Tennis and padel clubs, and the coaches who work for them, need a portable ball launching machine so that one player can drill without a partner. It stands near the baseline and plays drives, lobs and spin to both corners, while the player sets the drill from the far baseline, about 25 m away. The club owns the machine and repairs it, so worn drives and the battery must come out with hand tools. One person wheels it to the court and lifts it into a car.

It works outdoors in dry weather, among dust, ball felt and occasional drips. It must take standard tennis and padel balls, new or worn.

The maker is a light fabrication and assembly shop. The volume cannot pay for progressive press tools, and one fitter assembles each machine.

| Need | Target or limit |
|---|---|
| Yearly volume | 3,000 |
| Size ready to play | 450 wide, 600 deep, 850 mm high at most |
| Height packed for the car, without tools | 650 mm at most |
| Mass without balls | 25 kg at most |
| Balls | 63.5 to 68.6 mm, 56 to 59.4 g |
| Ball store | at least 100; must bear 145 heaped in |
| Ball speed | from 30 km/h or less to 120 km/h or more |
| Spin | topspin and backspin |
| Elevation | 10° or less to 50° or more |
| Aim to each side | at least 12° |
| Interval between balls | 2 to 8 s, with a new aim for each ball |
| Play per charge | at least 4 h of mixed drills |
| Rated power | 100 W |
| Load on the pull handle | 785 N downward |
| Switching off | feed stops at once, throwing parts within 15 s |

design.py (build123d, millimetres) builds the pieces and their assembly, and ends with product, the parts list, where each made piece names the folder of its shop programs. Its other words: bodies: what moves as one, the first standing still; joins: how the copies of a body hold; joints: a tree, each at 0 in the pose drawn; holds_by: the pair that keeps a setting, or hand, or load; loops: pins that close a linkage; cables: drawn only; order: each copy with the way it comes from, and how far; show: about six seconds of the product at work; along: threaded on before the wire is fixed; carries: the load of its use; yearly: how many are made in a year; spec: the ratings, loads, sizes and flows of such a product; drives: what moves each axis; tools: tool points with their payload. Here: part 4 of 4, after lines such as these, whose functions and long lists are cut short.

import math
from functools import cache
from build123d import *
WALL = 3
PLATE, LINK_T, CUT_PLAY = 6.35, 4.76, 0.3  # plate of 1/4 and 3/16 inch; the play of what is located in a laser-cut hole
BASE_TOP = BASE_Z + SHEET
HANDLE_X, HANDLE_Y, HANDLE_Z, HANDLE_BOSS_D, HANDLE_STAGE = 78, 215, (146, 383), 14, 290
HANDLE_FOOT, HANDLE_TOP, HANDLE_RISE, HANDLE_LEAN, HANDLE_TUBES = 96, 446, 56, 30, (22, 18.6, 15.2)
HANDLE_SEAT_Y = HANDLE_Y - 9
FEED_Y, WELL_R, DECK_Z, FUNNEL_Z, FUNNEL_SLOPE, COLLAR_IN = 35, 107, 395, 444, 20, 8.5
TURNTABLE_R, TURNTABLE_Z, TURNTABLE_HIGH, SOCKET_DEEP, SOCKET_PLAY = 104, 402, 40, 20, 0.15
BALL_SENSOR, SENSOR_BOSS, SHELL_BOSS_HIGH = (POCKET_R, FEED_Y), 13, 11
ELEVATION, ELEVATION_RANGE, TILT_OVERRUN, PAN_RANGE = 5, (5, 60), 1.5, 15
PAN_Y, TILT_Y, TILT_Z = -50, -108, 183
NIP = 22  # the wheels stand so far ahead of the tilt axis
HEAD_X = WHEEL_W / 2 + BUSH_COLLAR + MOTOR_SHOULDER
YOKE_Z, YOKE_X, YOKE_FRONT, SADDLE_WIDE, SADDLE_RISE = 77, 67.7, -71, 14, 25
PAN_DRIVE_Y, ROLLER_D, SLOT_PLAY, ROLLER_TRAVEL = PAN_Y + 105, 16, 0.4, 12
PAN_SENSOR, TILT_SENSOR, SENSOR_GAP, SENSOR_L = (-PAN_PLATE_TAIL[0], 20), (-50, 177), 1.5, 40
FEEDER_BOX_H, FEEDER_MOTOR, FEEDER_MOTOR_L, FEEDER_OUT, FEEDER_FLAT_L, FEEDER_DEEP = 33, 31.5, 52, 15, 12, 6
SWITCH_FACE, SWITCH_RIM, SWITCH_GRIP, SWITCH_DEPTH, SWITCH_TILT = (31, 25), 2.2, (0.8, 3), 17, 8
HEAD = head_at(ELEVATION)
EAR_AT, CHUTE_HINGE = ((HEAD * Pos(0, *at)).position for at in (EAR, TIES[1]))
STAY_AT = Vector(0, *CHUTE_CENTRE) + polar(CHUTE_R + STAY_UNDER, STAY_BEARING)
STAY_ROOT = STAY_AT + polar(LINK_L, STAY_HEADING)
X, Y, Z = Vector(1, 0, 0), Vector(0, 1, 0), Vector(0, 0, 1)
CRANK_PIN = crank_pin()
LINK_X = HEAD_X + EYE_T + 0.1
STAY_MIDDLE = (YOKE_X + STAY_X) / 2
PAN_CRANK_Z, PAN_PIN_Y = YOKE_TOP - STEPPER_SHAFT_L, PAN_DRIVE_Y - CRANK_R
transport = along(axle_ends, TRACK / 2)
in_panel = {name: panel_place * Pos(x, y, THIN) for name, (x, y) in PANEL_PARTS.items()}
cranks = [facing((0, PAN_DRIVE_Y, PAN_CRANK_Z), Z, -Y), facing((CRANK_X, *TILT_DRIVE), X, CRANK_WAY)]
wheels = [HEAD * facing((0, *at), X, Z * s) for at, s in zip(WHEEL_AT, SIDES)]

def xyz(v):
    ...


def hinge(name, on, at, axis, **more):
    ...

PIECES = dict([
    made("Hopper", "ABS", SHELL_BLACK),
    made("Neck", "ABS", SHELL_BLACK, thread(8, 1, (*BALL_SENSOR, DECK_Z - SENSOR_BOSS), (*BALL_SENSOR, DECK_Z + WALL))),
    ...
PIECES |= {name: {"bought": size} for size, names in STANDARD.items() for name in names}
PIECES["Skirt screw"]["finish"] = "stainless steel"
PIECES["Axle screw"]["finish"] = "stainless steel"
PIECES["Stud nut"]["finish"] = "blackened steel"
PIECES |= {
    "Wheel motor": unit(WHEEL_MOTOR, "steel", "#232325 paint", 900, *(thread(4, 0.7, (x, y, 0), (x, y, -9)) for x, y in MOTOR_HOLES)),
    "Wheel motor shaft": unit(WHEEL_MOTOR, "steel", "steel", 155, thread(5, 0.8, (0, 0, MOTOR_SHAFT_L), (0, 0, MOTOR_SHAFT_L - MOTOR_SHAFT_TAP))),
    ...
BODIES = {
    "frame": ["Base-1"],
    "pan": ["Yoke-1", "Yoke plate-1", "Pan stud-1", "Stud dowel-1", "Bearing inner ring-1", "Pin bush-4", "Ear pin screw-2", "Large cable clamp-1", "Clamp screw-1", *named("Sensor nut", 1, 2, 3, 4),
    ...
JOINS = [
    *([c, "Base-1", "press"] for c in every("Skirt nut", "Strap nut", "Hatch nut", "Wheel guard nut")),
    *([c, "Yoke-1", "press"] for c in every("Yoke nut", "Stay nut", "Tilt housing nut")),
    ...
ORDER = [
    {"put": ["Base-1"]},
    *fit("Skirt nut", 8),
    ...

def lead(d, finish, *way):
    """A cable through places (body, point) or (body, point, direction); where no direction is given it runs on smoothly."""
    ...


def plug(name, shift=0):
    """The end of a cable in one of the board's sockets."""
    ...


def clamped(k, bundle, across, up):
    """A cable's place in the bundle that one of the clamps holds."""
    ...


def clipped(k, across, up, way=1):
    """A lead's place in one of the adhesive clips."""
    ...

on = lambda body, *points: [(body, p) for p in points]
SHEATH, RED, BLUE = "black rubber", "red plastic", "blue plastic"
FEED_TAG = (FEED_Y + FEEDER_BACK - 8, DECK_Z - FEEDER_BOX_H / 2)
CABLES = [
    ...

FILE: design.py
    lead(3, SHEATH, ("pan", (HEAD_X + SENSOR_GAP + SENSOR_L, *TILT_SENSOR), X), *on("pan", (104, -66, 178), (94, -88, 194)), clamped(0, 12, 0, 4.4), *on("pan", (89, -35, 209)), *on("frame", (127, 54, 244)), clamped(1, 12, 0, 4.4), *on("frame", (110, 154, 190)), plug("tilt", -6)),
    lead(4, SHEATH, ("pan", (-80, PAN_DRIVE_Y, 100), -X), *on("frame", (-138, 70, 140)), clamped(2, 7.5, 1.7, 0), *on("frame", (-116, 160, 192)), plug("pan", 4)),
    lead(3, SHEATH, ("pan", (*PAN_SENSOR, BASE_TOP + PLATE + SENSOR_GAP + SENSOR_L), Z), *on("pan", (-53, 24, 112), (-84, 27, 110)), *on("frame", (-128, 60, 170)), clamped(2, 7.5, -2.1, 0), *on("frame", (-110, 156, 186)), plug("pan", -5)),
    *(lead(1.8, finish, ("frame", (s * FEEDER_MOTOR / 3, *FEED_TAG), -Y), *on("frame", (24 + 4 * s, -78 + 3 * s, 384)), clipped(0, s, -1.4), clipped(1, s, -1.4), *on("frame", (85 + s, 106, 391), (74 - s, 150, 386)), clipped(2, s, -1.4), *on("frame", (44, 165 + s, 298)), plug("feeder", 3.75 + 1.25 * s)) for s, finish in ((1, RED), (-1, BLUE))),
    lead(3, SHEATH, ("frame", (*BALL_SENSOR, DECK_Z + WALL - 0.5 - SENSOR_L), -Z), *on("frame", (68, 12, 342), (58, -34, 358), (40, -52, 378)), clipped(0, 0, 1.2), clipped(1, 0, 1.2), *on("frame", (85, 106, 388), (74, 149, 383)), clipped(2, 0, 1.2), *on("frame", (42, 161, 302)), plug("feeder", -2.5)),
]

product = {
    "name": "Two-wheel tennis and padel ball launcher",
    "yearly": 3000,
    "pieces": PIECES,
    "bodies": BODIES,
    "joins": JOINS,
    "joints": [
        hinge("pan", "frame", (0, PAN_Y, YOKE_Z), Z, range=[-PAN_RANGE, PAN_RANGE]),
        hinge("tilt", "pan", (0, TILT_Y, TILT_Z), -X, range=[e - ELEVATION for e in ELEVATION_RANGE]),
        hinge("upper wheel", "tilt", wheels[0].position, -X),
        hinge("lower wheel", "tilt", wheels[1].position, X),
        hinge("feed", "frame", (0, FEED_Y, TURNTABLE_Z), Z),  # each pocket passes the ball sensor a quarter turn before the drop hole
        hinge("pan crank", "pan", cranks[0].position, Z),
        hinge("roller", "pan crank", (0, PAN_PIN_Y, BASE_TOP + PLATE - 2), Z),
        hinge("tilt crank", "pan", cranks[1].position, X),
        hinge("link", "tilt crank", CRANK_PIN + X * (LINK_X + LINK_T / 2), X),
        hinge("chute", "tilt", CHUTE_HINGE, X),
        hinge("stay", "pan", STAY_ROOT - X * STAY_MIDDLE, X),
        hinge("right transport wheel", "frame", transport[0].position, X),
        hinge("left transport wheel", "frame", transport[1].position, X),
        hinge("main switch", "frame", (in_panel["switch"] * Pos(0, 0, SWITCH_RIM / 2)).position, Z, range=[0, 2 * SWITCH_TILT]),
        {"name": "handle middle", "type": "slide", "on": "frame", "moves": "handle middle", "at": [HANDLE_X, HANDLE_Y, HANDLE_TOP], "axis": [0, 0, 1], "range": [0, HANDLE_STAGE], "holds_by": ["Handle middle-1", "Handle case-1"]},
        {"name": "handle grip", "type": "slide", "on": "handle middle", "moves": "handle grip", "at": [HANDLE_X, HANDLE_Y, HANDLE_TOP], "axis": [0, 0, 1], "range": [0, HANDLE_STAGE], "holds_by": ["Handle grip-1", "Handle middle-1"]},
    ],
    "loops": [
        {"between": ["frame", "roller"], "type": "slot", "along": [0, 1, 0], "at": [0, PAN_PIN_Y, BASE_TOP + PLATE - 2], "axis": [0, 0, 1]},
        {"between": ["link", "tilt"], "at": xyz(EAR_AT + X * (LINK_X + LINK_T / 2)), "axis": [1, 0, 0]},
        {"between": ["stay", "chute"], "at": xyz(STAY_AT - X * STAY_MIDDLE), "axis": [1, 0, 0]},
    ],
    # At 6700 rpm the rims run at 43 m/s; the throw takes 7% of that and slip 3%, which leaves the ball 140 km/h.
    # Pan and tilt are driven at their cranks, which give the aiming motors' 3 N m a lever of 2.1 and 1.6 at the least
    "drives": [
        {"joint": "pan", "by": ["Aiming motor-1", "Aiming shaft-1"], "rated": 5.2, "peak": 6.2, "speed": 25},
        {"joint": "tilt", "by": ["Aiming motor-2", "Aiming shaft-2"], "rated": 4, "peak": 4.7, "speed": 25},
        {"joint": "upper wheel", "by": ["Wheel motor-1", "Wheel motor shaft-1"], "rated": 0.15, "peak": 0.3, "speed": 40200},
        {"joint": "lower wheel", "by": ["Wheel motor-2", "Wheel motor shaft-2"], "rated": 0.15, "peak": 0.3, "speed": 40200},
        {"joint": "feed", "by": ["Feed gearbox-1", "Feed shaft-1"], "rated": 3.5, "peak": 5, "speed": 50},
    ],
    "tools": [{"on": "Motor plate-1", "at": xyz((HEAD * Pos(0, -NIP, 0)).position), "payload_kg": 0.058}],
    "cables": CABLES,
    "order": ORDER,
    "carries": [{"on": ["Hopper-1", "Neck-1"], "newtons": 83}],  # 145 balls
    "show": [
        {"move": {"main switch": 2 * SWITCH_TILT}, "seconds": 0.2},
        {"move": {"pan": 13, "tilt": 8, "upper wheel": 720, "lower wheel": 540, "feed": 90}, "seconds": 1.8},
        {"move": {"pan": -13, "tilt": 14, "upper wheel": 1440, "lower wheel": 1080, "feed": 180}, "seconds": 1.8},
        {"move": {"pan": 0, "tilt": 55, "upper wheel": 2160, "lower wheel": 1800, "feed": 270}, "seconds": 1.8},
        {"move": {"pan": 0, "tilt": 0, "upper wheel": 2880, "lower wheel": 2520, "feed": 360}, "seconds": 2.2},
    ],
    "spec": {"size": [400, 540, 760], "grams": 22000, "volts": 25.6, "watts": 100, "loads": [{"on": "Handle case-1", "newtons": 785, "way": [0, 0, -1], "at": [0, HANDLE_SEAT_Y - 3, HANDLE_Z[1]]}]},
}
